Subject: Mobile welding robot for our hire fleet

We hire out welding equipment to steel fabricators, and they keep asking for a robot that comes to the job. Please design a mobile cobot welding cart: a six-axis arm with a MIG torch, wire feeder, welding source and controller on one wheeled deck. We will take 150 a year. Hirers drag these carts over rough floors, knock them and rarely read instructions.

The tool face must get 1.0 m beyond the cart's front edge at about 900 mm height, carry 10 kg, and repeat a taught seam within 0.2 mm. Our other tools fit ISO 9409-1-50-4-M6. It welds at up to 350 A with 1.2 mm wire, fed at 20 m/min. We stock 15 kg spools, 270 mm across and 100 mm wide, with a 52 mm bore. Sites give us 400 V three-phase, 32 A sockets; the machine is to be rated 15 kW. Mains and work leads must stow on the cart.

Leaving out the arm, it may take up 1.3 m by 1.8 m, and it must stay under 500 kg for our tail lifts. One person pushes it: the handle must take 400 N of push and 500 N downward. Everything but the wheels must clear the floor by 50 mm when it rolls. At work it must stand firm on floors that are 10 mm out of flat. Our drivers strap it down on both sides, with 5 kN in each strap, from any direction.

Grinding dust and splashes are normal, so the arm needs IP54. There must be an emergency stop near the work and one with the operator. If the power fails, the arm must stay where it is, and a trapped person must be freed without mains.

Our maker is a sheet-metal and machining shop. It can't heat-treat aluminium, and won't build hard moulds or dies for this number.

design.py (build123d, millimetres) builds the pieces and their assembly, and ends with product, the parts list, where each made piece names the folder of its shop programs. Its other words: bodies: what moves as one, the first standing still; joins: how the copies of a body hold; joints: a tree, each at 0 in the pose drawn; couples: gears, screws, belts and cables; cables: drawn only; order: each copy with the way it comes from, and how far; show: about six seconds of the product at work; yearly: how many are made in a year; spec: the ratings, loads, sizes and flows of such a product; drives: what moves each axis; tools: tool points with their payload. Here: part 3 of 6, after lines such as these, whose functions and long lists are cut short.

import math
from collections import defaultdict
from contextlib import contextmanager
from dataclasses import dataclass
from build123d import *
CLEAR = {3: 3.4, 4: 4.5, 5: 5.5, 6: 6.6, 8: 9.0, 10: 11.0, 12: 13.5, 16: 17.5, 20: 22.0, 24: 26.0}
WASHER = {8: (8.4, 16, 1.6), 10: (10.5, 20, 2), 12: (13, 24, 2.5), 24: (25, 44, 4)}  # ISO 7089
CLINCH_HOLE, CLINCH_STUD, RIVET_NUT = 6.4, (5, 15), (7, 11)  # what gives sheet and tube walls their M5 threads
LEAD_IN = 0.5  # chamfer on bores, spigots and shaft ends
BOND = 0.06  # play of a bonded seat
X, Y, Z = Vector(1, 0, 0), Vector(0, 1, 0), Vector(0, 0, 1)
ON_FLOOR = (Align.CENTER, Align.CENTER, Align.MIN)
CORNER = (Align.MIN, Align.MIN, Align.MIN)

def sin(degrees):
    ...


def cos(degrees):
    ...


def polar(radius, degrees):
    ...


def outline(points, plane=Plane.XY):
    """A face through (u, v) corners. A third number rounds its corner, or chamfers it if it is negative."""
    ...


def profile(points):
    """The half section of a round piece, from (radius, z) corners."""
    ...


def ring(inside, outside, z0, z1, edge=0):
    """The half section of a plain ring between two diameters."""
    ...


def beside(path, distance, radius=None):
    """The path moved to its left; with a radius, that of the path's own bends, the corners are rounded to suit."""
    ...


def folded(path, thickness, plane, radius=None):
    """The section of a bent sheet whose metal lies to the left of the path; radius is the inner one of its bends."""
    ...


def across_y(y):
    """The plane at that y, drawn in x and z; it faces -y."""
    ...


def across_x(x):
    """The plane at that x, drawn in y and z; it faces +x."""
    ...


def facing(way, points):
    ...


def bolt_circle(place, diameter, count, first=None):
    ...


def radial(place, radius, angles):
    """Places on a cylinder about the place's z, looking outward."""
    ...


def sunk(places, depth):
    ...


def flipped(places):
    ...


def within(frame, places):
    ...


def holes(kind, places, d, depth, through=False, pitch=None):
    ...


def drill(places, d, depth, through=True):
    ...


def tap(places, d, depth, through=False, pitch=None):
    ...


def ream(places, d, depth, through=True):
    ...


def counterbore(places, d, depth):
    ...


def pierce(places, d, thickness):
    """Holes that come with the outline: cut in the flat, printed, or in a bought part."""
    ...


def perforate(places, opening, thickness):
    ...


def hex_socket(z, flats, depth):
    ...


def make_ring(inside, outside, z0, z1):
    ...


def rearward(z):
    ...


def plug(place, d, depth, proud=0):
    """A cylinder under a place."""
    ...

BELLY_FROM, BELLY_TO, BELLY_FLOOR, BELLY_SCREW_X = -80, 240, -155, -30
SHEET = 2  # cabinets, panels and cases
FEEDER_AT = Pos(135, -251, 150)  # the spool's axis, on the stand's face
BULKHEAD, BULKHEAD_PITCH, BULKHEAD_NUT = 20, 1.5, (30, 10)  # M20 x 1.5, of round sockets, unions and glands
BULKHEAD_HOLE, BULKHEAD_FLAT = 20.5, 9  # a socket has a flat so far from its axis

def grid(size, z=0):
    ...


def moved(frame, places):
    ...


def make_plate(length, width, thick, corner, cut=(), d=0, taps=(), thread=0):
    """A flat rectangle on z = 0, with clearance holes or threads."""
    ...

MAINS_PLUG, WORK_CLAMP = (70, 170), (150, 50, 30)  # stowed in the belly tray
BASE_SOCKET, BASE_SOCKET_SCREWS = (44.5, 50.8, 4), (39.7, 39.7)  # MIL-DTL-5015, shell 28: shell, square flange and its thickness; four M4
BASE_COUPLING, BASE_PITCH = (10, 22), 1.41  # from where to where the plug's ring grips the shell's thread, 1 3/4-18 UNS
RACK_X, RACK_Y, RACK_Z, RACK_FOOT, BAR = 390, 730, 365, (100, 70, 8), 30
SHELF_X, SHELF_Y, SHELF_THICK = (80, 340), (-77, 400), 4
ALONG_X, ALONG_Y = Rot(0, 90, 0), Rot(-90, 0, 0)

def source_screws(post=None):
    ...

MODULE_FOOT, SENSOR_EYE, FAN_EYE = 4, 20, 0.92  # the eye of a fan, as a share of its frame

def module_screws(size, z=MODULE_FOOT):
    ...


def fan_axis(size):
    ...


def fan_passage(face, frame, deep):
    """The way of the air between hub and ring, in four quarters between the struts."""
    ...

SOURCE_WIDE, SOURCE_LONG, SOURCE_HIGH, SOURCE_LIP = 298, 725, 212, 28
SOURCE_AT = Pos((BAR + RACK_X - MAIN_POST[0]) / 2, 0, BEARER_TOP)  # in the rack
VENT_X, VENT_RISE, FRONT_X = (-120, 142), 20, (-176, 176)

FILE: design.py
SOURCE_MODULES = {"Source fan": ((180, 50, 186), "fan", (0, 66, 0)), "Inverter": ((200, 190, 130), "finned", (0, 190, 0)),
                  "Transformer": ((150, 130, 150), "wound", (0, 375, 0)), "Output rectifier": ((200, 100, 100), "finned", (0, 515, 0)),
                  "Choke": ((110, 90, 110), "wound", (0, 630, 0)), "Source contactor": ((70, 55, 100), "case", (108, 625, 90)),
                  "Current sensor": ((40, 24, 138), "sensor", (-108, 600, 0))}
SOURCE_SOCKETS = {"mains": (-70, 40), "control": (-10, 40), "minus": (50, 40), "plus": (110, 40), "stop": (-70, -20), "feeder": (-10, -20), "sense": (50, -20)}  # from the back's middle
LUG_TURNS = {"minus": 180, "plus": -90}  # the welding sockets, and the ways of their lugs
GRILLE_END = (VENT_X[1] - VENT_X[0] - 4 * SHEET, 19, 12)  # length, flange, and its screws from the edge
SOURCE_EARTH = Pos(100, 692, SHEET)


def source_module_at(at):
    return Pos(*at[:2], SHEET) * Rot(0, 0, at[2])


def source_case_screws():
    return [place for s in (-1, 1) for place in facing(X * s, [(s * (SOURCE_WIDE / 2 - SHEET), y, 17) for y in (110, 365, 620)])]


def make_source_tray():
    x = SOURCE_WIDE / 2 - SHEET
    with BuildPart() as tray:
        extrude(folded([(-x, SOURCE_LIP), (-x, 0), (x, 0), (x, SOURCE_LIP)], SHEET, across_y(SOURCE_LONG - SHEET - 1)), SOURCE_LONG - SHEET - 2)
        pierce(source_case_screws(), CLINCH_HOLE, SHEET)
        pierce([source_module_at(at) * place for size, _, at in SOURCE_MODULES.values() for place in module_screws(size, 0)], CLINCH_STUD[0], SHEET)
    return tray.part


def make_source_cover():
    x = SOURCE_WIDE / 2
    with BuildPart() as cover:
        extrude(folded([(x, 2), (x, SOURCE_HIGH), (-x, SOURCE_HIGH), (-x, 2)], SHEET, across_y(SOURCE_LONG)), SOURCE_LONG)
        with BuildSketch(across_x(x)):
            with Locations((520, 120)), GridLocations(24, 0, 12, 1):
                SlotOverall(120, 10, rotation=90)  # the air's way out, on both sides
        extrude(amount=-SOURCE_WIDE, mode=Mode.SUBTRACT)
        pierce(sunk(source_case_screws(), -SHEET), CLEAR[5], SHEET)
    return cover.part


def make_source_baffle():
    """Stands on the tray at the fan's face, so that the fan draws only through the grille"""
    size, _, (_, y, _) = SOURCE_MODULES["Source fan"]
    low, wide, top = SOURCE_WIDE / 2 - 2 * SHEET, SOURCE_WIDE / 2 - SHEET - 0.5, SOURCE_HIGH - SHEET - 0.5
    half = [(low, SHEET, SHEET + 0.5), (low, SOURCE_LIP + 1), (wide, SOURCE_LIP + 1), (wide, top, SHEET + 0.5)]
    with BuildPart() as baffle:
        extrude(outline(half + [(-x, *rest) for x, *rest in half[::-1]], across_y(y - size[1] / 2)), SHEET)
        pierce(facing(Y, [(0, y - size[1] / 2, SHEET + fan_axis(size))]), round(FAN_EYE * size[0]), SHEET)
    return baffle.part


SOURCE_BACK = (SOURCE_WIDE - 2 * SHEET, SOURCE_HIGH - 2 * SHEET)


def make_source_back():
    with BuildPart() as back:
        add(make_plate(*SOURCE_BACK, SHEET, SHEET + 0.5))
        socket_holes([Pos(*at, SHEET) for key, at in SOURCE_SOCKETS.items() if key not in LUG_TURNS])
        perforate([Pos(*SOURCE_SOCKETS[key], SHEET) for key in LUG_TURNS], welding_hole(), SHEET)
    return back.part


def vent_holes():
    pitch = 13.5
    return [(VENT_X[0] + 24 + pitch * (column + row % 2 / 2), 24 + pitch * cos(30) * row) for row in range(15) for column in range(17 - row % 2)]


def grille_screws():
    return facing(-Y, [(VENT_X[0] + 11, -VENT_RISE, z) for z in (72, 156)])


def ear_screws():
    return facing(-Y, [(VENT_X[0] - 13, -SHEET, z) for z in (23, SOURCE_HIGH - 23)])


def edge_screws():
    return facing(-Y, [(VENT_X[1] + 10, -SHEET, z) for z in (34, SOURCE_HIGH - 23)])

def grille_ends():
    """Under and over the grille's bay; each has its flange toward the middle."""
    return [Pos(sum(VENT_X) / 2, SHEET - VENT_RISE, z) * Rot(0, turn, 0) for z, turn in ((0, 0), (SOURCE_HIGH, 180))]


def grille_end_screws(y=0):
    return facing(-Y, [(s * (GRILLE_END[0] / 2 - 11), y, GRILLE_END[2]) for s in (-1, 1)])


def grille_corners():
    return [end * place for end in grille_ends() for place in grille_end_screws(-SHEET)]


def make_grille_end():
    """Shuts the grille's bay."""
    length, flange, _ = GRILLE_END
    with BuildPart() as end:
        extrude(folded([(0, flange), (0, 0), (VENT_RISE - SHEET - 0.3, 0)], SHEET, across_x(0)), length / 2, both=True)
        pierce(grille_end_screws(), CLINCH_HOLE, SHEET)
    return end.part


def make_source_front():
    (v0, v1), (x0, x1) = VENT_X, FRONT_X
    with BuildPart() as front:
        extrude(folded([(x0, -SHEET), (v0, -SHEET), (v0, -VENT_RISE), (v1, -VENT_RISE), (v1, -SHEET), (x1, -SHEET)], SHEET, Plane.XY), SOURCE_HIGH)
        pierce(sunk(within(SOURCE_AT, source_screws()), -SHEET), CLEAR[5], SHEET)
        pierce(grille_screws() + ear_screws(), CLINCH_HOLE, SHEET)
        pierce(grille_corners(), CLEAR[5], SHEET)
        tap(edge_screws(), 3, SHEET, through=True)
        pierce(facing(-Y, [(x, -VENT_RISE, z) for x, z in vent_holes()]), 10, SHEET)
    return front.part


def make_thumb_screw():
    with BuildPart() as screw:
        revolve(profile([(0, -8), (2.5, -8, -0.5), (2.5, 0), (6, 0), (6, 6), (9, 6), (9, 13, 2), (0, 13)]), Axis.Z)
    return screw.part


def bulkhead_thread():
    revolve(ring(0, BULKHEAD, -16, 0), Axis.Z)


def keyed_round(d):
    """The section of a socket's thread with its flat, or the hole for it."""
    with BuildSketch(mode=Mode.PRIVATE) as section:
        Circle(d / 2)
        split(bisect_by=across_y(BULKHEAD_FLAT + (d - BULKHEAD) / 2))
    return section.face()


def socket_holes(places, thickness=SHEET):
    perforate(places, keyed_round(BULKHEAD_HOLE), thickness)


def make_panel_socket(keyed=True):
    with BuildPart() as socket:
        revolve(profile([(0, 0), (16, 0), (16, 5), (13, 5), (13, 12), (15, 12), (15, 24, 2), (0, 24)]), Axis.Z)
        if keyed:
            extrude(keyed_round(BULKHEAD), 16, dir=-Z)
        else:
            bulkhead_thread()
    return socket.part


def make_gland(lead):
    """Drawn shut on a lead of that size."""
    with BuildPart() as gland:
        with BuildSketch():
            RegularPolygon(12, 6, major_radius=False)
        extrude(amount=5)
        revolve(profile([(0, 5), (10, 5), (10, 9), (12, 9), (12, 28, 4), (0, 28)]), Axis.Z)
        bulkhead_thread()
        pierce([Pos(0, 0, 28)], lead, 44)
    return gland.part


WELD_SHELL, WELD_HOLE, WELD_KEY = (38, 14), 31, (4, 17.5)  # 35-50 panel socket to EN 60974-12: its shells' diameter and reach behind the face; its hole; the keyway's width and reach
WELD_SEAT, WELD_BOLT, LINK = 28, (10, 15), (90, 34, 4)  # how far behind the face a lug or the copper link lies; its thread; span, width and thickness of that link


def welding_hole(play=0):
    with BuildSketch(mode=Mode.PRIVATE) as hole:
        Circle(WELD_HOLE / 2 - play)
        Rectangle(WELD_KEY[0] - 2 * play, WELD_KEY[1] - play, align=(Align.CENTER, Align.MIN))
    return hole.face()


def make_welding_socket():
    """The live brass core."""
    with BuildPart() as core:
        revolve(profile([(0, -WELD_SEAT), (BULKHEAD / 2, -WELD_SEAT, -1), (BULKHEAD / 2, 0), (13, 0), (13, 4), (0, 4)]), Axis.Z)
        pierce([rearward(-WELD_SEAT)], *WELD_BOLT)
    return core.part


def make_welding_shell():
    """The core's outer insulation, with the plug in it. Its keyed spigot lines the hole."""
    r = WELD_SHELL[0] / 2
    with BuildPart() as shell:
        revolve(profile([(0, 0), (r, 0), (r, 6, 1), (15, 6), (15, 24, 2), (0, 24)]), Axis.Z)
        extrude(welding_hole(0.2), 5, dir=-Z)
        revolve(profile([(0, -5), (BULKHEAD / 2, -5), (BULKHEAD / 2, 0), (13, 0), (13, 4), (0, 4)]), Axis.Z, mode=Mode.SUBTRACT)
    return shell.part


def make_welding_collar():
    """The inner insulation, between sheet and nut."""
    with BuildPart() as collar:
        revolve(ring(BULKHEAD_HOLE, WELD_SHELL[0], -WELD_SHELL[1], -SHEET), Axis.Z)
        perforate([Pos(0, 0, -SHEET)], welding_hole(), 3.5)
    return collar.part


LUG_BARREL = (26, 34)  # from the bolt, and from the seat


def make_welding_lug():
    reach, high = LUG_BARREL
    with BuildPart() as lug:
        with BuildSketch(), Locations((reach / 2 - 1, 0)):
            SlotOverall(reach + 22, 24)
        extrude(amount=LINK[2])
        add(Pos(reach, 0, 0) * Solid.revolve(ring(13, 17, LINK[2], high), 360, Axis.Z))
        pierce([Pos(0, 0, LINK[2])], 10.5, LINK[2])
    return lug.part


def socket_hood(wide, long, high, corner):
    with BuildPart() as hood:
        with BuildSketch():
            RectangleRounded(wide, long, corner)
        extrude(amount=high)
        fillet(hood.edges().group_by(Axis.Z)[-1], 4)
    return hood.part


def make_service_socket():
    with BuildPart() as socket:
        add(socket_hood(28, 58, 44, 10))
        with BuildSketch():
            RectangleRounded(32, 68, 4)
        extrude(amount=3)
        extrude(keyed_round(BULKHEAD), 16, dir=-Z)
    return socket.part


ARM_SOCKET_HOLE, ARM_SOCKET_SCREWS = (35, 60), flipped(grid((32, 83)))  # heavy-duty housing, size 10B: its cut-out, and four M4 from inside


def make_arm_socket():
    with BuildPart() as socket:
        add(socket_hood(50, 100, 38, 5))
        with BuildSketch():
            RectangleRounded(ARM_SOCKET_HOLE[0] - 1, ARM_SOCKET_HOLE[1] - 1, 2)
        extrude(amount=-16)
        pierce(ARM_SOCKET_SCREWS, 4, 12)
    return socket.part


def make_base_socket():
    """A square-flange receptacle."""
    shell, flange, thick = BASE_SOCKET
    with BuildPart() as socket:
        revolve(profile([(0, -16), (shell / 2, -16, -LEAD_IN), (shell / 2, BASE_COUPLING[1]), (0, BASE_COUPLING[1])]), Axis.Z)
        with BuildSketch():
            RectangleRounded(flange, flange, 4)
        extrude(amount=thick)
        pierce(grid(BASE_SOCKET_SCREWS, thick), CLEAR[4], thick)
    return socket.part


def make_base_plug():
    """With its coupling ring and cable clamp, in the receptacle's frame."""
    r, (start, end) = BASE_SOCKET[0] / 2, BASE_COUPLING
    with BuildPart() as body:
        revolve(profile([(0, end), (r, end), (r, start), (25, start), (25, 42, 2), (r, 42), (r, 56), (12, 70), (0, 70)]), Axis.Z)
    return body.part


def make_gas_inlet():
    with BuildPart() as inlet:
        with BuildSketch():
            RectangleRounded(34, 32, 4)
        extrude(amount=4)
        revolve(profile([(0, 4), (13, 4), (13, 18), (10, 18), (10, 28), (0, 28)]), Axis.Z)
        bulkhead_thread()
    return inlet.part


def make_gas_cap():
    with BuildPart() as cap:
        revolve(ring(0, 22, 28, 48, 2), Axis.Z)
    return cap.part


# ================================================================ controller cabinet (from its near lower left corner)
CABINET, CABINET_FLANGE, CABINET_FLOOR = (260, 470, 420), 26, 3
MOUNT, MOUNT_THREADS = (40, 30), (18, 10)  # rubber mounts; their M8 stud and their M8 hole
CABINET_AT = Pos(SHELF_X[0], SHELF_Y[0] + 2, RACK_Z + SHELF_THICK + MOUNT[1])  # in the rack
SIDE_HIGH, EAVES, RIDGE, ROOF_SLOPE = 386, 424, 437, 46
HOOD_X, HOOD_Z, HOOD_DEEP, HOOD_NOTCH = (6, 220), (51, 406), 40, 320  # its flange ends under the service socket
GRILLE_AT, GRILLE_COUNT, GRILLE_PITCH, GRILLE_SLOT = (120, 183), (6, 24), (26, 9.4), (23, 6)
JUNCTION_AT, JUNCTION = (69, 361), (82, 80, 38)
GRIP_Y, GRIP_RISE, GRIP_WIDE, GRIP_THICK = (60, 410), 36, 26, 6
FRONT_SOCKETS = [(x, 24) for x in (30, 110, 190, 228)]
SERVICE_SOCKET, ARM_SOCKET, GAS_INLET = (238, 360), (195, 224), (350, 91)
BACK_SOCKETS = {"pendant": (145, 335), "mains": (142, 60), "link": (182, 60), "gas": (222, 60), "pedestal": (142, 105), "stop": (182, 105), "feeder": (222, 105)}
BACK_SOCKET_NAMES = {"mains": "Mains socket", "gas": "Gas union"}
CABINET_MODULES = {"Robot controller": ((170, 150, 120), "finned", (140, 275)), "Safety relay": ((90, 45, 110), "case", (350, 325)),
                   "Contactor": ((90, 55, 100), "case", (350, 245)), "Logic supply": ((120, 70, 110), "case", (340, 140)),
                   "Router": ((110, 75, 35), "case", (130, 120)), "Brake chopper": ((140, 50, 60), "finned", (150, 47)), "Feeder fuse": ((30, 40, 60), "case", (272, 60))}
CABINET_FAN = (120, 38, 105)  # frame, depth, and the square of its studs
CABINET_FAN_AT = Location(Plane((GRILLE_AT[0], SHEET, GRILLE_AT[1]), x_dir=X, z_dir=Y))  # on the front wall, behind the filter
CABINET_EARTH = Pos(124, 428, CABINET_FLOOR)
BUFFER, BUFFER_AT = (130, 70, 90), Pos(205, 150, CABINET_FLOOR) * Rot(0, 0, 90)  # feeds the brakes' release
PORT_X, PORT_COVER, PORT, PORT_SCREWS = (70, 150), (44, 24), (16, 10), [Pos(-16, 0), Pos(16, 0)]  # two spare ports between the front sockets, each under a cover
GRILLE_FRAME, GRILLE_FRAME_RIM = (188, 260), 15


def cabinet_feet(z):
    return moved(Pos(CABINET[0] / 2, CABINET[1] / 2, 0), grid((CABINET[0] - 70, CABINET[1] - 80), z))


def on_end_wall(points):
    return [Location(across_y(0)) * Pos(*point) for point in points]


def ports():
    return on_end_wall([(x, FRONT_SOCKETS[0][1]) for x in PORT_X])


def port_screws():
    return [port * screw for port in ports() for screw in PORT_SCREWS]


def on_socket_side(point):
    return Location(across_x(CABINET[0])) * Pos(*point)


def side_screws(side, ends=(0, 1)):
    x = CABINET[0] - SHEET if side > 0 else SHEET
    return facing(X * side, [(x, (15, CABINET[1] - 15)[end], z) for end in ends for z in (28, SIDE_HIGH - 14)])


def flange_screws():
    return side_screws(-1, [0]) + side_screws(1, [0])


def hood_screws():
    return facing(-Y, [(CABINET[0] - 16, 0, z) for z in (89, 150, 272)])


def roof():
    x, low = CABINET[0], SIDE_HIGH + 1
    return [(x, low), (x, EAVES), (x - ROOF_SLOPE, RIDGE), (ROOF_SLOPE, RIDGE), (0, EAVES), (0, low)]


def end_wall():
    """Its gable follows the lid's underside."""
    x0, x1 = SHEET, CABINET[0] - SHEET
    extrude(folded([(x0, CABINET_FLANGE), (x0, 0), (x1, 0), (x1, CABINET_FLANGE)], SHEET, Plane.XY), CABINET[2])
    left, right = x0 + 3 * SHEET, x1 - 3 * SHEET
    between_bends = outline([(left, CABINET[2]), (right, CABINET[2]), (right, RIDGE), (left, RIDGE)], across_y(SHEET))
    extrude(outline(beside(roof(), SHEET, 2 * SHEET), across_y(SHEET)) & between_bends, SHEET, dir=-Y)
    pierce(flange_screws(), CLINCH_HOLE, SHEET)


def fan_studs(z):
    return grid((CABINET_FAN[2], CABINET_FAN[2]), z)


def make_cabinet_fan():
    frame, deep, _ = CABINET_FAN
    with BuildPart() as fan:
        with BuildSketch():
            RectangleRounded(frame, frame, 6)
        extrude(amount=MODULE_FOOT)
        Cylinder(frame / 2 - 1, deep, align=ON_FLOOR)
        fan_passage(Pos(0, 0, deep), frame, deep)
        pierce(fan_studs(MODULE_FOOT), CLEAR[5], MODULE_FOOT)
    return fan.part


def make_cabinet_front():
    with BuildPart() as wall:
        end_wall()
        pierce([CABINET_FAN_AT], round(FAN_EYE * CABINET_FAN[0]), SHEET)
        pierce(moved(CABINET_FAN_AT, fan_studs(0)), CLINCH_STUD[0], SHEET)
        socket_holes(on_end_wall(FRONT_SOCKETS + [SERVICE_SOCKET]))
        perforate(ports(), Face.make_rect(*PORT), SHEET)
        pierce(hood_screws() + port_screws(), CLINCH_HOLE, SHEET)
    return wall.part


def make_cabinet_back():
    with BuildPart() as wall:
        end_wall()
        with BuildSketch(across_y(0)):
            with Locations((CABINET[0] / 2, 220)), GridLocations(0, 16, 1, 8):
                SlotOverall(170, 7)
        extrude(amount=-SHEET, mode=Mode.SUBTRACT)
        socket_holes(on_end_wall([at for key, at in BACK_SOCKETS.items() if key != "gas"]))
        pierce(on_end_wall([BACK_SOCKETS["gas"]]), BULKHEAD_HOLE, SHEET)
    return wall.part


def make_cabinet_floor():
    with BuildPart() as floor:
        with BuildSketch(), Locations((CABINET[0] / 2, CABINET[1] / 2)):
            RectangleRounded(CABINET[0] - 4 * SHEET, CABINET[1] - 2 * SHEET, SHEET + 0.5)
        extrude(amount=CABINET_FLOOR)
        pierce(cabinet_feet(CABINET_FLOOR), CLEAR[8], CABINET_FLOOR)
        pierce(moved(BUFFER_AT, module_screws(BUFFER, 0)), CLINCH_STUD[0], CABINET_FLOOR)
    return floor.part


def grip_screws(z=RIDGE):
    return [Pos(CABINET[0] / 2, y, z) for y in (GRIP_Y[0] + 12, GRIP_Y[1] - 12)]


def make_cabinet_lid():
    with BuildPart() as lid:
        extrude(folded(roof(), SHEET, across_y(CABINET[1] + 12)), CABINET[1] + 16)
        pierce(grip_screws(), CLINCH_HOLE, SHEET)
    return lid.part


def make_cabinet_grip():
    (y0, y1), top = GRIP_Y, RIDGE + GRIP_RISE
    path = [(y0, RIDGE), (y0 + 40, RIDGE), (y0 + 70, top), (y1 - 70, top), (y1 - 40, RIDGE), (y1, RIDGE)]
    with BuildPart() as grip:
        extrude(folded(path, GRIP_THICK, across_x(CABINET[0] / 2), 8), GRIP_WIDE / 2, both=True)
        pierce(grip_screws(RIDGE + GRIP_THICK), CLEAR[5], GRIP_THICK)
    return grip.part


def cabinet_module_at(at):
    return Location(Plane((SHEET, *at), x_dir=Y, z_dir=X))


def make_cabinet_side(side):
    x = CABINET[0] - SHEET if side > 0 else 0
    with BuildPart() as panel:
        with BuildSketch(across_x(x)):
            RectangleRounded(CABINET[1], SIDE_HIGH, 2, align=(Align.MIN, Align.MIN))
        extrude(amount=SHEET)
        pierce(sunk(side_screws(side), -SHEET), CLEAR[5], SHEET)
        if side > 0:
            pierce([on_socket_side(GAS_INLET)], BULKHEAD_HOLE, SHEET)
            perforate([on_socket_side(ARM_SOCKET)], Face.make_rect(*ARM_SOCKET_HOLE), SHEET)
            pierce(flipped(moved(on_socket_side(ARM_SOCKET), ARM_SOCKET_SCREWS)), CLEAR[4], SHEET)
        else:
            pierce([cabinet_module_at(at) * place for size, _, at in CABINET_MODULES.values() for place in module_screws(size, 0)], CLINCH_STUD[0], SHEET)
    return panel.part


JUNCTION_PLACE = Location(Plane((JUNCTION_AT[0], -HOOD_DEEP, JUNCTION_AT[1]), x_dir=X, z_dir=-Y))
JUNCTION_EARS = [Pos(JUNCTION[0] / 2 + 11, s * 21, 0) for s in (-1, 1)]
JUNCTION_SCREWS = grid((JUNCTION[0] - 18, JUNCTION[1] - 18))


def make_filter_hood():
    (x0, x1), (z0, z1) = HOOD_X, HOOD_Z
    with BuildPart() as hood:
        extrude(folded([(x0, 0), (x0, -HOOD_DEEP), (x1, -HOOD_DEEP), (x1, -SHEET), (CABINET[0] - 3, -SHEET)], SHEET, Plane.XY.offset(z0)), z1 - z0)
        with Locations((x1 - 2 * SHEET, -2 * SHEET, HOOD_NOTCH)):
            Box(*CABINET, align=CORNER, mode=Mode.SUBTRACT)
        pierce(sunk(hood_screws(), -SHEET), CLEAR[5], SHEET)
        pierce(moved(JUNCTION_PLACE, JUNCTION_EARS), CLINCH_HOLE, SHEET)
        grille = Location(across_y(-HOOD_DEEP)) * Pos(*GRILLE_AT)
        perforate(moved(grille, GridLocations(*GRILLE_PITCH, *GRILLE_COUNT).local_locations), Face.make_rect(*GRILLE_SLOT), SHEET)
    return hood.part


def make_grille_frame():
    with BuildPart() as frame:
        with BuildSketch():
            RectangleRounded(*GRILLE_FRAME, 3)
            RectangleRounded(*(size - 2 * GRILLE_FRAME_RIM for size in GRILLE_FRAME), 2, mode=Mode.SUBTRACT)
        extrude(amount=SHEET)
    return frame.part


HOOD_END = (HOOD_X[1] - HOOD_X[0] - 2 * SHEET, HOOD_DEEP - SHEET)


def make_filter_mat():
    return make_plate(*HOOD_END, HOOD_Z[1] - HOOD_Z[0] - 2 * SHEET, SHEET + 0.5)


def make_junction_box():
    wide, high, deep = JUNCTION
    with BuildPart() as box:
        with BuildSketch():
            RectangleRounded(wide, high, 5)
        extrude(amount=deep)
        with BuildSketch():
            with Locations((wide / 2, 0)):
                RectangleRounded(40, 64, 4)
        extrude(amount=MODULE_FOOT)
        add(Pos(-wide / 2, high / 2 - 14, deep / 2 + 6) * Rot(0, -90, 0) * Solid.revolve(ring(0, 16, -1, 16, 2), 360, Axis.Z))  # blanked gland
        with BuildSketch(Plane.XY.offset(3)):
            Rectangle(wide - 6, high - 30)
            Rectangle(wide - 30, high - 6)
        extrude(amount=deep, mode=Mode.SUBTRACT)
        pierce(sunk(JUNCTION_EARS, -MODULE_FOOT), CLEAR[5], MODULE_FOOT)
        pierce(sunk(JUNCTION_SCREWS, -deep), 5, 12)
    return box.part


def make_rubber_mount():
    (d, high), (stud, hole) = MOUNT, MOUNT_THREADS
    with BuildPart() as mount:
        revolve(profile([(4, 0), (d / 2, 0), (d / 2, high), (4, high), (4, high + stud, -0.8), (0, high + stud), (0, hole), (4, hole)]), Axis.Z)
    return mount.part


# ================================================================ wire feeder (from the spool's axis, on the stand's face)
CASE_NEAR, CASE_FAR, WALL_THICK, BEZEL = -69, 166, 5, 27
HOOD_TOP, HOOD_SLOPE, HOOD_LENGTH, HOOD_LIP = Vector(-178, 407), 45, 308, 42
CASE_BACK = [(-321, 364), (-349, 335), (-227, -59), (-175, -65)]
HOOD_FOOT = HOOD_TOP + Vector(*polar(HOOD_LENGTH, -HOOD_SLOPE))
CASE_JOINT = tuple(HOOD_TOP + (Vector(*CASE_BACK[0]) - HOOD_TOP).normalized() * 32)[:2]
CASE_HOOD = [tuple(HOOD_FOOT + Vector(*polar(HOOD_LIP, -HOOD_SLOPE - 90)))[:2], tuple(HOOD_FOOT)[:2], tuple(HOOD_TOP)[:2]]
CASE_BEND = 4
HOOD_FACE = Plane((HOOD_TOP.X, 0, HOOD_TOP.Y), x_dir=(cos(HOOD_SLOPE), 0, -sin(HOOD_SLOPE)), z_dir=(sin(HOOD_SLOPE), 0, cos(HOOD_SLOPE)))
CASE_MIDDLE = (CASE_NEAR + CASE_FAR) / 2
WINDOW_AT, WINDOW, WINDOW_THICK = 108, (168, 190), 3
DIAL_AT, DIAL_OPENING, DIAL_DEEP, GAUGE_Y = 256, (68, 180), 28, 75
STAND_X, STAND_TOP, STAND_THICK, STAND_FOOT = (-165, 35), 75, 6, 52
STAND_EARTH = Pos(0, 32, STAND_THICK - FEEDER_AT.position.Z)
PILLARS, PILLAR_D = [(-266, 240), (-195, -22), (-110, 285)], 16
BEZEL_SCREWS, BEZEL_TAB, BEZEL_KNOB = [(-220, 380), (-279, 362)], (-330, 256), (-335, 256)
FEEDER_GLAND, FEEDER_GAS = (-242, 166), (-160, 240)  # control socket in the wall; gas in the cover
FEEDER_MODULES = {"Feeder board": ((80, 56, 26), "case", (-216, 72, 90)), "Gas valve": ((44, 30, 50), "case", (-190, 345, 0))}
DRIVE_SLOPE = 35
DRIVE_AT = Location(Plane((-140, -WALL_THICK, 206), x_dir=(cos(DRIVE_SLOPE), 0, -sin(DRIVE_SLOPE)), z_dir=-Y))  # the wire runs toward -x
BLOCK, BLOCK_Y, BLOCK_NOSE, INSULATOR = (120, 112, 15), -10, 93, 3  # the block's height takes in its insulator; its noses carry the swing bolts
BUSH, BUSH_SEAT = (12, 8, 2), 7  # round the motor's screws: flange, shank, flange's height; their counterbores
GEAR_MODULE, GEAR_TEETH, PINION_TEETH, GEAR_Z, GEAR_WIDE, BACKLASH = 1.25, 32, 20, 15.5, 10, 0.1
ROLL_X, ROLL_D, ROLL_TOP, WIRE_Z, WIRE_D = 26, 36, 40, 35, 1.2
GROOVE_V = (1.6, 0.6, 1.4)  # top, floor, depth: 1.2 wire wedges in it and stands 0.15 proud
AXLE, AXLE_THREAD, AXLE_PLAY, PRESSURE_ROLL = 8, 6, 0.2, (8, 22, 7)
ROLL_SHOULDER, ARM_SHOULDER, SWING_SHOULDER = 25, 12, 8  # each shoulder is longer than all that turns on it, paint included
ROLL_BUSH, BUSH_PROUD = 10, 0.3  # ISO 3547, one in each end of a feed roll; the rear one stands out, and keeps the gear off the block
ARM_SHIM = (AXLE, 14, 1.2)  # DIN 988, under the head of an arm's pivot
PINION_Y = -ROLL_D / 2 - math.sqrt((GEAR_MODULE * (GEAR_TEETH + PINION_TEETH) / 2) ** 2 - ROLL_X ** 2)
ARM_THICK, ARM_PIVOT, ARM_TIP, ARM_TOP, GUIDE_X, GUIDE_D = 10, (11, 33), 97, 27, 64, 14
SWING_X, ARM_FORK, ARM_FORK_DEEP, ARM_NOTCH = 82, 6.8, 12, 1  # a swing bolt lies in the fork of each arm, and its spring's seat in a notch; tipped outward, it frees the arm and keeps its setting
EYE_BOLT, EYE_WASHER = (5, 60, 12, 6), (5, 10, 1.5)  # DIN 444: thread, length, eye and its width; DIN 988
SEAT_FLANGE, SEAT_DROP = 2, 2  # off the arm, the seat's sleeve sinks so far onto the eye, and the spring stays tight
ROLL_PIVOT, SWING_PIVOT = (AXLE, AXLE_THREAD, 13, 5, 4), (5, 4, 9, 4, 2.5)  # shoulder screws: shoulder, thread, head, its height and its key
SPRING, SPRING_FREE = (9.5, 1.5, 20), 23  # outside, wire, fitted length: 60 N on each arm, 280 N on the wire, 170 N of pull from both rolls
GUIDE_SPIGOT, GUIDE_SOCKET = (8, 10), 10  # how deep the guide tube sits in the outlet guide and in the torch socket
GUIDE_TUBE, GUIDE_BEND, GUIDE_LEAD = (8, 1.5), 100, 20  # outside and wall; its bend is wider than the spool's core; straight before it
LINER = 4.5
GUIDE_START = Vector(GUIDE_SOCKET - GUIDE_X - GUIDE_D / 2, 0, WIRE_Z)
OUTLET_X = GUIDE_START.X - GUIDE_LEAD - GUIDE_BEND
OUTLET = tuple((DRIVE_AT * Pos(OUTLET_X, 0)).position)[::2]  # the torch socket in the cover
FEEDER_PLUS = (OUTLET[0] + LINK[0], OUTLET[1])  # the welding socket beside it
EURO_FLANGE, EURO_HOLE, EURO_CIRCLE, EURO_TAIL = (85, 8), 44, 68, 46  # Euro central connector: insulating flange, its hole and screws; the live body's reach behind the face
GUIDE_TAIL = WIRE_Z + WALL_THICK + CASE_FAR + SHEET - EURO_TAIL + GUIDE_SOCKET - GUIDE_BEND  # straight after the bend
GUIDE_SLOT = (OUTLET_X + 14, 72, 18)  # in the wall: middle, length, width; the live tube has 5 of air all round
FENCE_X, FENCE_Y, FENCE_HIGH, FENCE_WALL, PANE_Y = 54, (-60, -6), 32, 3, 30  # the gears' guard
MOTOR_SHAFT, SHAFT_FLAT, SHAFT_WAY = 10, 4, 16
SPOOL_D, SPOOL_WIDE, SPOOL_BORE, SPOOL_Z, SPOOL_PIN = 270, 100, 52, 21, 44.5  # D270 spool
COVER_D, COVER_DEEP, COVER_Z, COVER_THICK = 282, 90, 134, 3
COVER_GAP = (84, 36)  # where the wire leaves its skirt, from and through so many degrees
COVER_PEG = (8, 50)  # a peg on the wall, in a notch of the skirt, keeps that gap on the wire
PEG_AT, PEG_TURN = (-COVER_D / 2, 0), 180 + COVER_GAP[0]  # on the wall, and round the skirt
PEG_NOTCH = (COVER_PEG[0] + 0.5, COVER_DEEP + WALL_THICK + COVER_PEG[1] - COVER_Z + 1)
SPINDLE_D, HUB_D, HUB_FLANGE, COLLAR_Z, DRAG_Z = 20, 50, 110, 9, 70  # the hub takes spools to ISO 544, bored 50.5 to 53
KEEPER_CIRCLE = 42
DRAG_SPRING, DRAG_FREE = (28, 2.5, 24), 32
SPOOL_AT = Rot(90, 0, 0)  # z runs from the stand toward the cover


def on_hood(s, y, depth=0):
    return Location(HOOD_FACE) * Pos(s, y, -depth)


def window_screws():
    return moved(on_hood(WINDOW_AT, CASE_MIDDLE), grid((WINDOW[0] - 16, WINDOW[1] - 16)))


def on_wall(points, y=-WALL_THICK):
    return facing(-Y, [(x, y, z) for x, z in points])


def stand_screws(y=-WALL_THICK):
    return on_wall([(-140, -40), (-140, 55), (-75, 55)], y)


def stand_bolts(z):
    return [Pos(x, STAND_FOOT - 17, z - FEEDER_AT.position.Z) for x in (STAND_X[0] + 25, STAND_X[0] + 100)]


def feeder_module_at(at):
    return Location(Plane((at[0], 0, at[1]), x_dir=X, z_dir=Y)) * Rot(0, 0, at[2])


def motor_screws(z):
    return [Pos(x, PINION_Y + y, z) for x, y in ((-26, -14), (26, -14), (0, 26))]


def make_feeder_stand():
    floor = -FEEDER_AT.position.Z
    with BuildPart() as stand:
        extrude(folded([(0, STAND_TOP), (0, floor), (STAND_FOOT, floor)], STAND_THICK, across_x(STAND_X[0]), 8), STAND_X[1] - STAND_X[0])
        fillet(stand.edges().filter_by(Axis.Y).group_by(Axis.Z)[-1], 10)
        pierce(on_wall([(0, 0)], 0), 16.5, STAND_THICK)
        pierce(stand_bolts(STAND_THICK), CLEAR[8], STAND_THICK)
        tap(stand_screws(0), 6, STAND_THICK, through=True)
    return stand.part


def make_feeder_back():
    with BuildPart() as back:
        extrude(folded([CASE_JOINT, *CASE_BACK], SHEET, across_y(CASE_FAR), CASE_BEND), CASE_FAR - CASE_NEAR)
    return back.part


def make_feeder_hood():
    with BuildPart() as hood:
        extrude(folded([*CASE_HOOD, CASE_JOINT], SHEET, across_y(CASE_FAR), CASE_BEND), CASE_FAR - CASE_NEAR)
        with BuildSketch(HOOD_FACE):
            with Locations((WINDOW_AT, CASE_MIDDLE)):
                RectangleRounded(WINDOW[0] - 14, WINDOW[1] - 32, 5)
            with Locations((DIAL_AT, CASE_MIDDLE)):
                RectangleRounded(*DIAL_OPENING, 5)
        extrude(amount=-SHEET, mode=Mode.SUBTRACT)
        pierce(window_screws(), CLINCH_HOLE, SHEET)
    return hood.part


def case_outline(inset):
    return beside(CASE_HOOD + CASE_BACK, inset, CASE_BEND + SHEET)


def bezel_screws():
    return on_wall([*BEZEL_SCREWS, BEZEL_KNOB], CASE_NEAR - SHEET)


def make_feeder_bezel():
    inner = [(x, z, 16 if size else 0) for x, z, size in beside(CASE_HOOD[1:] + [(-342, 358)] + CASE_BACK[2:3], BEZEL, 16)]
    with BuildPart() as bezel:
        extrude(outline(case_outline(0)[1:-1] + inner[::-1], across_y(CASE_NEAR)), SHEET)
        add(plug(on_wall([BEZEL_TAB], CASE_NEAR - SHEET)[0], 34, SHEET))
        pierce(bezel_screws(), CLINCH_HOLE, SHEET)
    return bezel.part


def make_feeder_wall():
    """Carries the wire drive; the electrics lie behind it."""
    leave = [on_hood(205, 0, depth).position for depth in (SHEET, 50)]
    corners = [(leave[0].X, leave[0].Z), *case_outline(SHEET)[2:], (-40, -63, 5), (-40, 200, 20), (leave[1].X, leave[1].Z, 10)]
    with BuildPart() as wall:
        extrude(outline(corners, across_y(0)), WALL_THICK)
        pierce(stand_screws(), CLEAR[6], WALL_THICK)
        pierce(on_wall(PILLARS) + moved(DRIVE_AT, motor_screws(0)), CLEAR[5], WALL_THICK)
        socket_holes(on_wall([FEEDER_GLAND]), WALL_THICK)
        with BuildSketch(Plane(DRIVE_AT)), Locations((GUIDE_SLOT[0], 0)):
            SlotOverall(*GUIDE_SLOT[1:])
        extrude(amount=-WALL_THICK, mode=Mode.SUBTRACT)
        tap(on_wall([PEG_AT]), 5, WALL_THICK, through=True)
        pierce([DRIVE_AT * Pos(0, PINION_Y)], SHAFT_WAY, WALL_THICK)
        tap([feeder_module_at(at) * place for size, _, at in FEEDER_MODULES.values() for place in module_screws(size, 0)], 5, WALL_THICK, through=True)
    return wall.part


def on_cover(point):
    return Location(Plane((point[0], CASE_FAR + SHEET, point[1]), x_dir=X, z_dir=Y))


def euro_screws(z=0):
    return bolt_circle(Pos(0, 0, z), EURO_CIRCLE, 3)


def make_feeder_cover():
    with BuildPart() as cover:
        extrude(outline(case_outline(0) + [(-72, CASE_HOOD[0][1], 10)], across_y(CASE_FAR + SHEET)), SHEET)
        pierce(on_wall(PILLARS, CASE_FAR), CLEAR[5], SHEET)
        pierce([on_cover(FEEDER_GAS)], BULKHEAD_HOLE, SHEET)
        perforate([on_cover(FEEDER_PLUS)], welding_hole(), SHEET)
        pierce([on_cover(OUTLET)], EURO_HOLE, SHEET)
        pierce(moved(on_cover(OUTLET), euro_screws()), CLINCH_HOLE, SHEET)
    return cover.part


def make_pillar():
    with BuildPart() as pillar:
        revolve(ring(0, PILLAR_D, 0, CASE_FAR, LEAD_IN), Axis.Z)
        tap([Pos(0, 0, CASE_FAR), rearward(0)], 5, 12)
    return pillar.part


def make_dial_panel():
    """z = 0 is the underside of the hood."""
    half = DIAL_OPENING[0] / 2 + 5
    with BuildPart() as panel:
        extrude(folded([(-half, 0), (-half, -DIAL_DEEP), (half, -DIAL_DEEP), (half, 0)], SHEET, across_y(0)), DIAL_OPENING[1] / 2 + 8, both=True)
        pierce([Pos(0, GAUGE_Y - CASE_MIDDLE, SHEET - DIAL_DEEP)], BULKHEAD_HOLE, SHEET)
    return panel.part


def make_gauge():
    with BuildPart() as gauge:
        revolve(profile([(0, 0), (25, 0), (25, 30, 2), (21, 30), (21, 26), (0, 26)]), Axis.Z)
        bulkhead_thread()
    return gauge.part


def make_gauge_dial():
    with BuildPart() as dial:
        revolve(ring(0, 42, 26, 27), Axis.Z)
        with BuildSketch(Plane.XY.offset(27)):
            with PolarLocations(17, 10, start_angle=45, angular_range=300):
                Rectangle(4, 0.8)
        extrude(amount=-0.4, mode=Mode.SUBTRACT)
        extrude(outline([(4, -1.5), (4, 1.5), (-14, 0)], Plane.XY.offset(27)), 1)
    return dial.part


EURO_BODY, EURO_FRONT = 30, (33, 24)  # the live body, and its end for the lead's nut


def make_torch_socket():
    """The live brass body of the Euro connector. The link is clamped on its hollow tail."""
    r, (thread, front) = EURO_BODY / 2, EURO_FRONT
    with BuildPart() as socket:
        revolve(profile([(0, -EURO_TAIL), (BULKHEAD / 2, -EURO_TAIL, -1), (BULKHEAD / 2, -WELD_SEAT), (r, -WELD_SEAT), (r, EURO_FLANGE[1]),
                         (thread / 2, EURO_FLANGE[1]), (thread / 2, front), (0, front)]), Axis.Z)
        pierce([rearward(-EURO_TAIL)], GUIDE_TUBE[0] + 0.2, GUIDE_SOCKET + 1)
        pierce([Pos(0, 0, front)], GUIDE_TUBE[0] - 2 * GUIDE_TUBE[1], front + EURO_TAIL)
    return socket.part


def make_euro_flange():
    """Carries that body; its collar lines the cover's hole."""
    (d, thick), r, collar = EURO_FLANGE, EURO_BODY / 2, EURO_HOLE / 2 - 0.25
    with BuildPart() as flange:
        revolve(profile([(r, -16), (collar, -16, -LEAD_IN), (collar, 0), (d / 2, 0), (d / 2, thick, 2), (r, thick)]), Axis.Z)
        pierce(euro_screws(thick), CLEAR[5], thick)
    return flange.part


def make_torch_plug():
    """The lead's hand nut and bend guard."""
    (thread, front), bore = EURO_FRONT, GUIDE_TUBE[0] / 2 - GUIDE_TUBE[1]
    with BuildPart() as nut:
        revolve(profile([(thread / 2, EURO_FLANGE[1] + 1), (26, EURO_FLANGE[1] + 1), (26, 40, 3), (17, 44), (15, 70), (bore, 70), (bore, front), (thread / 2, front)]), Axis.Z)
    return nut.part


def make_welding_link():
    """Carries the welding current from the feeder's socket to the Euro connector, close behind the cover."""
    span, wide, thick = LINK
    with BuildPart() as link:
        with BuildSketch(), Locations((span / 2, 0)):
            SlotCenterToCenter(span, wide)
        extrude(amount=thick)
        pierce([Pos(0, 0, thick)], CLEAR[WELD_BOLT[0]], thick)
        pierce([Pos(span, 0, thick)], BULKHEAD_HOLE, thick)
    return link.part


def swing_pivots(z):
    return [Pos(s * SWING_X, 0, z) for s in (-1, 1)]


def block_outline(plane):
    x, y = BLOCK[0] / 2, BLOCK[1] / 2
    half = [(x, BLOCK_Y - y, 12), (BLOCK_NOSE, 0, 12), (x, BLOCK_Y + y, 12)]
    return outline(half + [(-u, v, size) for u, v, size in half[::-1]], plane)


def roll_axles(z):
    return [Pos(s * ROLL_X, -ROLL_D / 2, z) for s in (-1, 1)]


def arm_pivots(z):
    return [Pos(s * ARM_PIVOT[0], ARM_PIVOT[1], z) for s in (-1, 1)]


def guide_posts(z):
    return [Pos(x, 0, z) for x in (-GUIDE_X, 0, GUIDE_X)]


def fence_screws(z):
    return [Pos(s * (FENCE_X - 7), FENCE_Y[0] + 7, z) for s in (-1, 1)]


def make_drive_block():
    """It is live with the wire, and stands on an insulator."""
    top, thick = BLOCK[2], BLOCK[2] - INSULATOR
    with BuildPart() as block:
        extrude(block_outline(Plane.XY.offset(INSULATOR)), thick)
        drill([Pos(0, PINION_Y, top)], SHAFT_WAY, thick)
        counterbore(motor_screws(top), BUSH[0], BUSH_SEAT)
        drill(motor_screws(top - BUSH_SEAT), BUSH[1], thick - BUSH_SEAT)
        tap(roll_axles(top) + arm_pivots(top), AXLE_THREAD, thick, through=True)
        tap(fence_screws(top), 5, thick, through=True)
        tap(swing_pivots(top), SWING_PIVOT[1], thick, through=True)
        ream(guide_posts(top), GUIDE_SPIGOT[0], thick)
    return block.part


def make_block_insulator():
    with BuildPart() as plate:
        with BuildSketch():
            add(block_outline(Plane.XY))
            offset(amount=2)
        extrude(amount=INSULATOR)
        pierce([Pos(0, PINION_Y, INSULATOR)], SHAFT_WAY, INSULATOR)
        pierce(motor_screws(INSULATOR), BUSH[1] + 0.2, INSULATOR)
    return plate.part


def make_insulating_bush():
    flange, shank, high = BUSH
    foot = BUSH_SEAT - BLOCK[2] + 0.5
    with BuildPart() as bush:
        revolve(profile([(CLEAR[5] / 2, foot), (shank / 2 - 0.1, foot), (shank / 2 - 0.1, 0), (flange / 2 - 0.2, 0), (flange / 2 - 0.2, high), (CLEAR[5] / 2, high)]), Axis.Z)
    return bush.part


def make_gear_fence():
    x, (y0, y1) = FENCE_X, FENCE_Y
    with BuildPart() as fence:
        extrude(folded([(-x, y1), (-x, y0), (x, y0), (x, y1)], FENCE_WALL, Plane.XY, 4), FENCE_HIGH)
        with Locations(fence_screws(0)):
            Cylinder(6.5, FENCE_HIGH, align=ON_FLOOR)
        pierce(fence_screws(FENCE_HIGH), CLEAR[5], FENCE_HIGH)
    return fence.part


def make_gear_pane():
    with BuildPart() as pane:
        extrude(outline([(sx * FENCE_X, y, 7) for sx, y in ((-1, FENCE_Y[0]), (1, FENCE_Y[0]), (1, PANE_Y), (-1, PANE_Y))]), WINDOW_THICK)
        pierce(fence_screws(WINDOW_THICK), 6, WINDOW_THICK)
    return pane.part


def gear_outline(teeth, plane):
    """Involute teeth, 20 degrees; one stands on +x."""
    pitch = GEAR_MODULE * teeth / 2
    base, root, tip = pitch * cos(20), pitch - 1.25 * GEAR_MODULE, pitch + GEAR_MODULE
    involute = lambda r: math.degrees(math.tan(math.acos(base / r)) - math.acos(base / r))
    half = lambda r: 90 / teeth - math.degrees(BACKLASH / 2 / pitch) + involute(pitch) - involute(max(r, base))
    start, edges = max(base, root + 0.3), []
    for k in range(teeth):
        flanks = [[Vector(*polar(r, 360 * k / teeth + s * half(r))) for r in (root, start, (start + tip) / 2, tip)] for s in (-1, 1)]
        for points in flanks:
            edges += [Edge.make_line(*points[:2]), Edge.make_three_point_arc(*points[1:])]
        edges += [Edge.make_line(flanks[0][-1], flanks[1][-1]), Edge.make_line(flanks[1][0], Vector(*polar(root, 360 * (k + 1) / teeth - half(root))))]
    face = Face(Wire(edges))
    return plane * (face if face.normal_at().Z > 0 else -face)


def feed_roll_profile(gear=ROLL_D / 2):
    r, top = ROLL_D / 2, GEAR_Z + GEAR_WIDE
    mouth, floor, deep = GROOVE_V
    groove = [(r, WIRE_Z - mouth / 2), (r - deep, WIRE_Z - floor / 2), (r - deep, WIRE_Z + floor / 2), (r, WIRE_Z + mouth / 2)]
    return [(AXLE / 2 + 1, GEAR_Z), (gear, GEAR_Z), *([(gear, top), (r, top)] if gear > r else []), *groove, (r, ROLL_TOP, -LEAD_IN), (AXLE / 2 + 1, ROLL_TOP)]


def make_feed_roll():
    with BuildPart() as roll:
        revolve(profile(feed_roll_profile()), Axis.Z)
        extrude(gear_outline(GEAR_TEETH, Plane.XY.offset(GEAR_Z)), GEAR_WIDE)
        Cylinder(AXLE / 2 + 1, ROLL_TOP, align=ON_FLOOR, mode=Mode.SUBTRACT)
    return roll.part


PINION_HUB = (21, 10)


def pinion_profile(gear=PINION_HUB[0] / 2):
    r, top = PINION_HUB[0] / 2, GEAR_Z + GEAR_WIDE
    return [(MOTOR_SHAFT / 2, GEAR_Z), (gear, GEAR_Z), *([(gear, top), (r, top)] if gear > r else []), (r, top + PINION_HUB[1], -LEAD_IN), (MOTOR_SHAFT / 2, top + PINION_HUB[1])]


def pinion_screw(radius):
    return radial(Pos(0, 0, GEAR_Z + GEAR_WIDE + PINION_HUB[1] / 2), radius, [0])

def make_pinion():
    with BuildPart() as pinion:
        revolve(profile(pinion_profile()), Axis.Z)
        extrude(gear_outline(PINION_TEETH, Plane.XY.offset(GEAR_Z)), GEAR_WIDE)
        Cylinder(MOTOR_SHAFT / 2, ROLL_TOP, align=ON_FLOOR, mode=Mode.SUBTRACT)
        tap(pinion_screw(PINION_HUB[0] / 2), 4, (PINION_HUB[0] - MOTOR_SHAFT) / 2 + 0.5, through=True)
    return pinion.part


def make_feed_motor():
    """In the drive's frame, behind the wall."""
    face = -WALL_THICK
    with BuildPart() as motor:
        with BuildSketch(Plane.XY.offset(face)):
            with Locations((0, PINION_Y - 4)):
                RectangleRounded(74, 74, 16)
        extrude(amount=-70)
        add(Pos(30, PINION_Y - 18, face - 48) * ALONG_X * Solid.revolve(ring(0, 76, 0, 115, 5), 360, Axis.Z))
        pierce(motor_screws(face), 5, 12)
        pierce([Pos(0, PINION_Y, face)], MOTOR_SHAFT + 0.1, 30)
    return motor.part


def make_feed_motor_shaft():
    with BuildPart() as shaft:
        revolve(ring(0, MOTOR_SHAFT - 0.03, -WALL_THICK - 30, GEAR_Z + GEAR_WIDE + PINION_HUB[1], LEAD_IN), Axis.Z)
        with Locations((SHAFT_FLAT, -MOTOR_SHAFT / 2, GEAR_Z)):
            Box(MOTOR_SHAFT, MOTOR_SHAFT, ROLL_TOP, align=CORNER, mode=Mode.SUBTRACT)
    return shaft.part


def make_shoulder_screw(shoulder, length, sizes=ROLL_PIVOT):
    """ISO 7379, whose shoulder is made a little over its length; z = 0 is the face that it seats on."""
    (d, thread, head, high, key), top = sizes, shoulder + AXLE_PLAY
    with BuildPart() as screw:
        revolve(profile([(0, -length), (thread / 2, -length, -0.1 * thread), (thread / 2, 0), (d / 2 - 0.02, 0), (d / 2 - 0.02, top),
                         (head / 2, top), (head / 2, top + high, -0.5), (0, top + high)]), Axis.Z)
        hex_socket(top + high, key, 0.6 * high)
    return screw.part


ADJUSTER_Z = BLOCK[2] + ARM_THICK / 2
ROLL_AXLE = Pos(ROLL_X, PRESSURE_ROLL[1] / 2, 0)  # closed on the feed roll, where the wire holds it 0.15 off


def make_pressure_arm():
    """The right one; turned over, it is the left. z = 0 is its middle. The spring's seat rides up the ramp at its tip, and drops into the notch."""
    (x, y), low, floor = ARM_PIVOT, 5, ARM_TOP - ARM_NOTCH
    tip = [(ARM_TIP, ARM_TOP - ARM_FORK_DEEP, 1), (ARM_TIP, ARM_TOP - 9, 2), (SWING_X + 7.5, ARM_TOP, 2), (SWING_X + 6, ARM_TOP), (SWING_X + 4.5, floor), (SWING_X - 4.5, floor), (SWING_X - 6, ARM_TOP)]
    with BuildPart() as arm:
        extrude(outline([(x - 9, y + 9, 8), (x - 9, y - 14, 6), (ROLL_X - 8, low, 6), (ROLL_X + 10, low, 6), (ROLL_X + 20, ARM_TOP - ARM_FORK_DEEP, 6), *tip,
                         (ROLL_X + 16, ARM_TOP, 6), (x + 8, y + 9, 8)]), ARM_THICK / 2, both=True)
        with BuildSketch(across_y(ARM_TOP)), Locations((ARM_TIP, 0)):
            SlotCenterToCenter(2 * (ARM_TIP - SWING_X), ARM_FORK)
        extrude(amount=ARM_FORK_DEEP, mode=Mode.SUBTRACT)
        ream([Pos(x, y, ARM_THICK / 2)], AXLE, ARM_THICK)
        tap([ROLL_AXLE * Pos(0, 0, ARM_THICK / 2)], AXLE_THREAD, ARM_THICK, through=True)
    return arm.part


ROLL_RISE = WIRE_Z - PRESSURE_ROLL[2] / 2 - BLOCK[2] - ARM_THICK


def make_roll_spacer():
    """Stands on the arm and centres the pressure roll."""
    top = ROLL_RISE + PRESSURE_ROLL[2] - 0.3
    with BuildPart() as spacer:
        revolve(profile([(3.1, 0), (6, 0), (6, ROLL_RISE), (AXLE / 2 - 0.01, ROLL_RISE), (AXLE / 2 - 0.01, top, -0.2), (3.1, top)]), Axis.Z)
    return spacer.part


def guide_screw():
    return [Pos(0, 0, WIRE_Z - BLOCK[2] + GUIDE_TUBE[0] / 2 + 6)]


def make_wire_guide(kind):
    """A post with the wire's bore, lined up on a wire while its bond sets; z = 0 is the block's face.
    The inlet's bore has a bell mouth; the outlet's takes the guide tube, under a set screw."""
    d, z, spigot, foot = 10 if kind == "middle" else GUIDE_D, WIRE_Z - BLOCK[2], (GUIDE_SPIGOT[0] - BOND) / 2, -GUIDE_SPIGOT[1]
    top, mouth = guide_screw()[0].position.Z if kind == "outlet" else z + 6, facing(X, [(d / 2, 0, z)])
    with BuildPart() as guide:
        revolve(profile([(0, foot), (spigot, foot, -LEAD_IN), (spigot, 0), (d / 2, 0), (d / 2, top, -LEAD_IN), (0, top)]), Axis.Z)
        if kind == "outlet":
            holes("socket", facing(-X, [(-d / 2, 0, z)]), GUIDE_TUBE[0] + 0.1, GUIDE_SOCKET)
            tap(guide_screw(), 4, 7, through=True)
        if kind == "inlet":
            holes("countersink", mouth, 7, 2.25)
        drill(mouth, 2.5, d if kind != "outlet" else d - GUIDE_SOCKET)
    return guide.part


def make_guide_tube():
    """In the drive's frame. It holds the liner from the outlet guide to the torch socket, so that the pushed wire can't bow."""
    outside, wall = GUIDE_TUBE
    with BuildPart() as tube:
        with BuildLine(Plane.XZ):
            lead = Line((GUIDE_START.X, WIRE_Z), (GUIDE_START.X - GUIDE_LEAD, WIRE_Z))
            bend = JernArc(lead @ 1, lead % 1, GUIDE_BEND, 90)
            PolarLine(bend @ 1, GUIDE_TAIL, -90)
        with BuildSketch(Plane(GUIDE_START, z_dir=-X)):
            Circle(outside / 2)
            Circle(outside / 2 - wall, mode=Mode.SUBTRACT)
        sweep()
    return tube.part


SEAT_TOP, KNOB_HIGH = ARM_TOP - ARM_NOTCH + SEAT_FLANGE, 10  # from the swing bolt's pivot


def make_swing_bolt():
    """Stands along z on its eye, which turns about y."""
    d, length, eye, wide = EYE_BOLT
    with BuildPart() as bolt:
        revolve(profile([(0, 0), (d / 2, 0), (d / 2, length, -0.5), (0, length)]), Axis.Z)
        Cylinder(eye / 2, wide, rotation=(90, 0, 0))
        Cylinder(d / 2, wide, rotation=(90, 0, 0), mode=Mode.SUBTRACT)
    return bolt.part


def make_spring_seat():
    """In the swing bolt's frame."""
    inside, sleeve, flange = EYE_BOLT[0] / 2 + 0.1, ARM_FORK / 2 - 0.2, SPRING[0] / 2
    foot, under = EYE_BOLT[2] / 2 + SEAT_DROP, SEAT_TOP - SEAT_FLANGE
    with BuildPart() as seat:
        revolve(profile([(inside, foot), (sleeve, foot), (sleeve, under), (flange, under, -LEAD_IN), (flange, SEAT_TOP), (inside, SEAT_TOP)]), Axis.Z)
    return seat.part


def make_pressure_knob():
    r = EYE_BOLT[0] / 2
    with BuildPart() as knob:
        revolve(profile([(r, 0), (6, 0), (6, 3), (10, 4), (10, KNOB_HIGH, 1.5), (r, KNOB_HIGH)]), Axis.Z)
    return knob.part


def make_spring(sizes):
    outside, wire, length = sizes
    return make_ring(outside - 2 * wire, outside, 0, length)


SPINDLE_END = COVER_Z + 16


def make_spindle():
    r, back = SPINDLE_D / 2 - 0.05, -STAND_THICK - 20
    with BuildPart() as spindle:
        revolve(profile([(0, back), (8, back, -1.2), (8, -4), (6.5, -4), (6.5, 0), (25, 0), (25, COLLAR_Z, -LEAD_IN), (r, COLLAR_Z), (r, DRAG_Z + 14, -LEAD_IN),
                         (4.8, DRAG_Z + 14), (4.8, DRAG_Z + 18), (6, DRAG_Z + 18), (6, SPINDLE_END, -1.2), (0, SPINDLE_END)]), Axis.Z)
    return spindle.part


HUB_END, KEEPER_THICK = SPOOL_Z + SPOOL_WIDE, 3


def keeper_screws(z):
    return bolt_circle(Pos(0, 0, z), KEEPER_CIRCLE, 2)


def make_spool_hub():
    c, r = -LEAD_IN, HUB_D / 2
    with BuildPart() as hub:
        revolve(profile([(SPINDLE_D / 2 + 0.1, COLLAR_Z + 2, c), (HUB_FLANGE / 2, COLLAR_Z + 2, c), (HUB_FLANGE / 2, SPOOL_Z, c), (r, SPOOL_Z), (r, HUB_END, -1),
                         (17, HUB_END), (17, DRAG_Z), (SPINDLE_D / 2 + 0.1, DRAG_Z)]), Axis.Z)
        tap(keeper_screws(HUB_END), 4, 12)
        ream([Pos(SPOOL_PIN, 0, SPOOL_Z)], 10, SPOOL_Z - COLLAR_Z - 2)
    return hub.part


def make_spool_keeper():
    with BuildPart() as keeper:
        with BuildSketch():
            Circle(40)
            Circle(15, mode=Mode.SUBTRACT)
        extrude(amount=KEEPER_THICK)
        pierce(keeper_screws(KEEPER_THICK), CLEAR[4], KEEPER_THICK)
    return keeper.part


def make_spool():
    r = SPOOL_D / 2
    with BuildPart() as spool:
        revolve(profile([(SPOOL_BORE / 2, 0), (r, 0), (r, 5), (80, 5), (80, SPOOL_WIDE - 5), (r, SPOOL_WIDE - 5), (r, SPOOL_WIDE), (SPOOL_BORE / 2, SPOOL_WIDE)]), Axis.Z)
        pierce([Pos(SPOOL_PIN, 0, 0) * Rot(180, 0, 0)], 11, 20)
    return spool.part


def make_wire_coil():
    return make_ring(160, 252, 5, SPOOL_WIDE - 5)


def make_spool_cover():
    """z = 0 is its outer face."""
    return make_ring(13, COVER_D, 0, COVER_THICK)


def make_cover_skirt():
    with BuildPart() as skirt:
        revolve(ring(COVER_D - 2 * COVER_THICK, COVER_D, COVER_THICK, COVER_DEEP), Axis.Z, 360 - COVER_GAP[1])
        with Locations(Rot(0, 0, PEG_TURN) * Pos(COVER_D / 2, 0, COVER_DEEP)):
            Box(20, PEG_NOTCH[0], 2 * PEG_NOTCH[1], mode=Mode.SUBTRACT)
    return skirt.part


def make_cover_peg():
    d, length = COVER_PEG
    with BuildPart() as peg:
        revolve(profile([(0, -WALL_THICK), (2.5, -WALL_THICK, -0.5), (2.5, 0), (d / 2, 0), (d / 2, length, -1), (0, length)]), Axis.Z)
    return peg.part


def make_star_knob():
    with BuildPart() as knob:
        revolve(profile([(6, 0), (15, 0), (15, 6), (30, 8), (30, 26, 5), (0, 26), (0, 19), (6, 19)]), Axis.Z)
        with PolarLocations(39, 7):
            Cylinder(12, 26, align=ON_FLOOR, mode=Mode.SUBTRACT)
    return knob.part


# ================================================================ layout: where each copy stands, what holds it, and when it goes in
PLACES, BODIES, JOINS, ORDER = defaultdict(list), {"cart": []}, [], [[]]
JOINTS, COUPLES, DRIVES, CABLES = [], [], [], []


def axis(place):
    return Plane(place).z_dir


def listed(vector):
    return [round(v, 4) for v in vector]


def step(names, way, travel):
    ORDER[-1].append({"put": list(names), "from": listed(way), "travel": travel})


def copy(name, place, body="cart"):
    PLACES[name].append(place)
    label = f"{name}-{len(PLACES[name])}"
    BODIES.setdefault(body, []).append(label)
    return label


def put(name, places, way=None, travel=60, body="cart", singly=False, **joins):
    """Copies of a piece, coming from that way or along their own z. Each further word is a join, to one copy or several."""
    single = isinstance(places, Location)
    labels, steps = [], defaultdict(list)
    for place in [places] if single else places:
        labels.append(copy(name, place, body))
        steps[tuple(listed(axis(place) if way is None else way))].append(labels[-1])
        for how, others in joins.items():
            JOINS.extend([labels[-1], other, how] for other in ([others] if isinstance(others, str) else others))
    for direction, names in steps.items():
        for together in [[label] for label in names] if singly else [names]:
            step(together, direction, travel)
    return labels[0] if single else labels


def put_round(name, place, *moves):
    """A copy that comes round a corner; the moves lead from its place outward."""
    ORDER[-1].append({"put": [copy(name, place)], "path": [listed(move) for move in moves]})


def unit(parts, way, travel):
    """The parts of one bought unit, as (name, place, body)."""
    labels = [copy(*part) for part in parts]
    step(labels, way, travel)
    return labels


def screws(kind, d, length, places, body="cart", singly=False):
    return put(f"{kind} M{d}x{length}", places, travel=length + 4, body=body, singly=singly)


def bolts(d, length, places):
    put(f"Washer M{d}", places, travel=10, singly=True)
    return screws("Bolt", d, length, sunk(places, -WASHER[d][2]), singly=True)


def bulkhead(name, places, wall, room=18, travel=25):
    labels = put(name, places, travel=travel)
    put("Bulkhead nut", flipped(sunk([place * Rot(0, 0, 90) for place in places], wall)), travel=room, singly=True)
    return labels


def welding_socket(place, turn=0):
    """Clamps the core in its two shells. Gives the seat at its rear end, turned so far."""
    unit([("Welding socket", place), ("Welding socket shell", place)], axis(place), WELD_SEAT + 5)
    put("Welding socket collar", place, -axis(place), WELD_SEAT)
    put("Bulkhead nut", flipped(sunk([place], WELD_SHELL[1])), travel=18)
    return place * Rot(0, 0, turn) * rearward(-WELD_SEAT)


def clinch(sheet, places):
    put("Clinch nut M5", flipped(sunk(places, SHEET)), travel=5, press=sheet)


def nutted(name, place, nuts, way=None, travel=60, **joins):
    """A sheet piece, which gets its clinch nuts before it goes in."""
    with group(name.lower(), axis(place) if way is None else way, travel):
        sheet = put(name, place, **joins)
        clinch(sheet, moved(place, nuts))
    return sheet


def studs(sheet, place, size, wall=SHEET):
    put("Clinch stud M5x15", moved(place, module_screws(size, -wall)), -axis(place), CLINCH_STUD[1] + 2, press=sheet)


def module(name, place, size, travel=None, room=12):
    put(name, place, travel=travel or size[2] + 20)
    put("Lock nut M5", moved(place, module_screws(size)), travel=room, singly=True)


@contextmanager
def group(name, way, travel):
    """What is built aside first, and then goes in as one."""
    ORDER.append([])
    yield
    steps = ORDER.pop()
    steps[0] = {"put": steps[0]["put"]} if "put" in steps[0] else steps[0]
    ORDER[-1].append({"group": name, "steps": steps})
    step([f"@{name}"], way, travel)


def hinge(name, on, moves, place, limits=None, **more):
    JOINTS.append({"name": name, "type": "hinge", "on": on, "moves": moves, "at": listed(place.position), "axis": listed(axis(place)),
                   **({"range": limits} if limits else {}), **more})


# ---------------------------------------------------------------- chassis
HANK_X, HANK_R, HANK_Y = (BELLY_FROM + BELLY_TO) / 2, 130, {"mains": 70, "work": -225}  # the two leads lie coiled in the belly tray, round their ends
MAINS_PLUG_AT, WORK_CLAMP_AT = (Pos(HANK_X + length / 2, y, BELLY_FLOOR + SHEET) * Rot(0, 0, 180) for length, y in zip((MAINS_PLUG[1], WORK_CLAMP[0]), HANK_Y.values()))
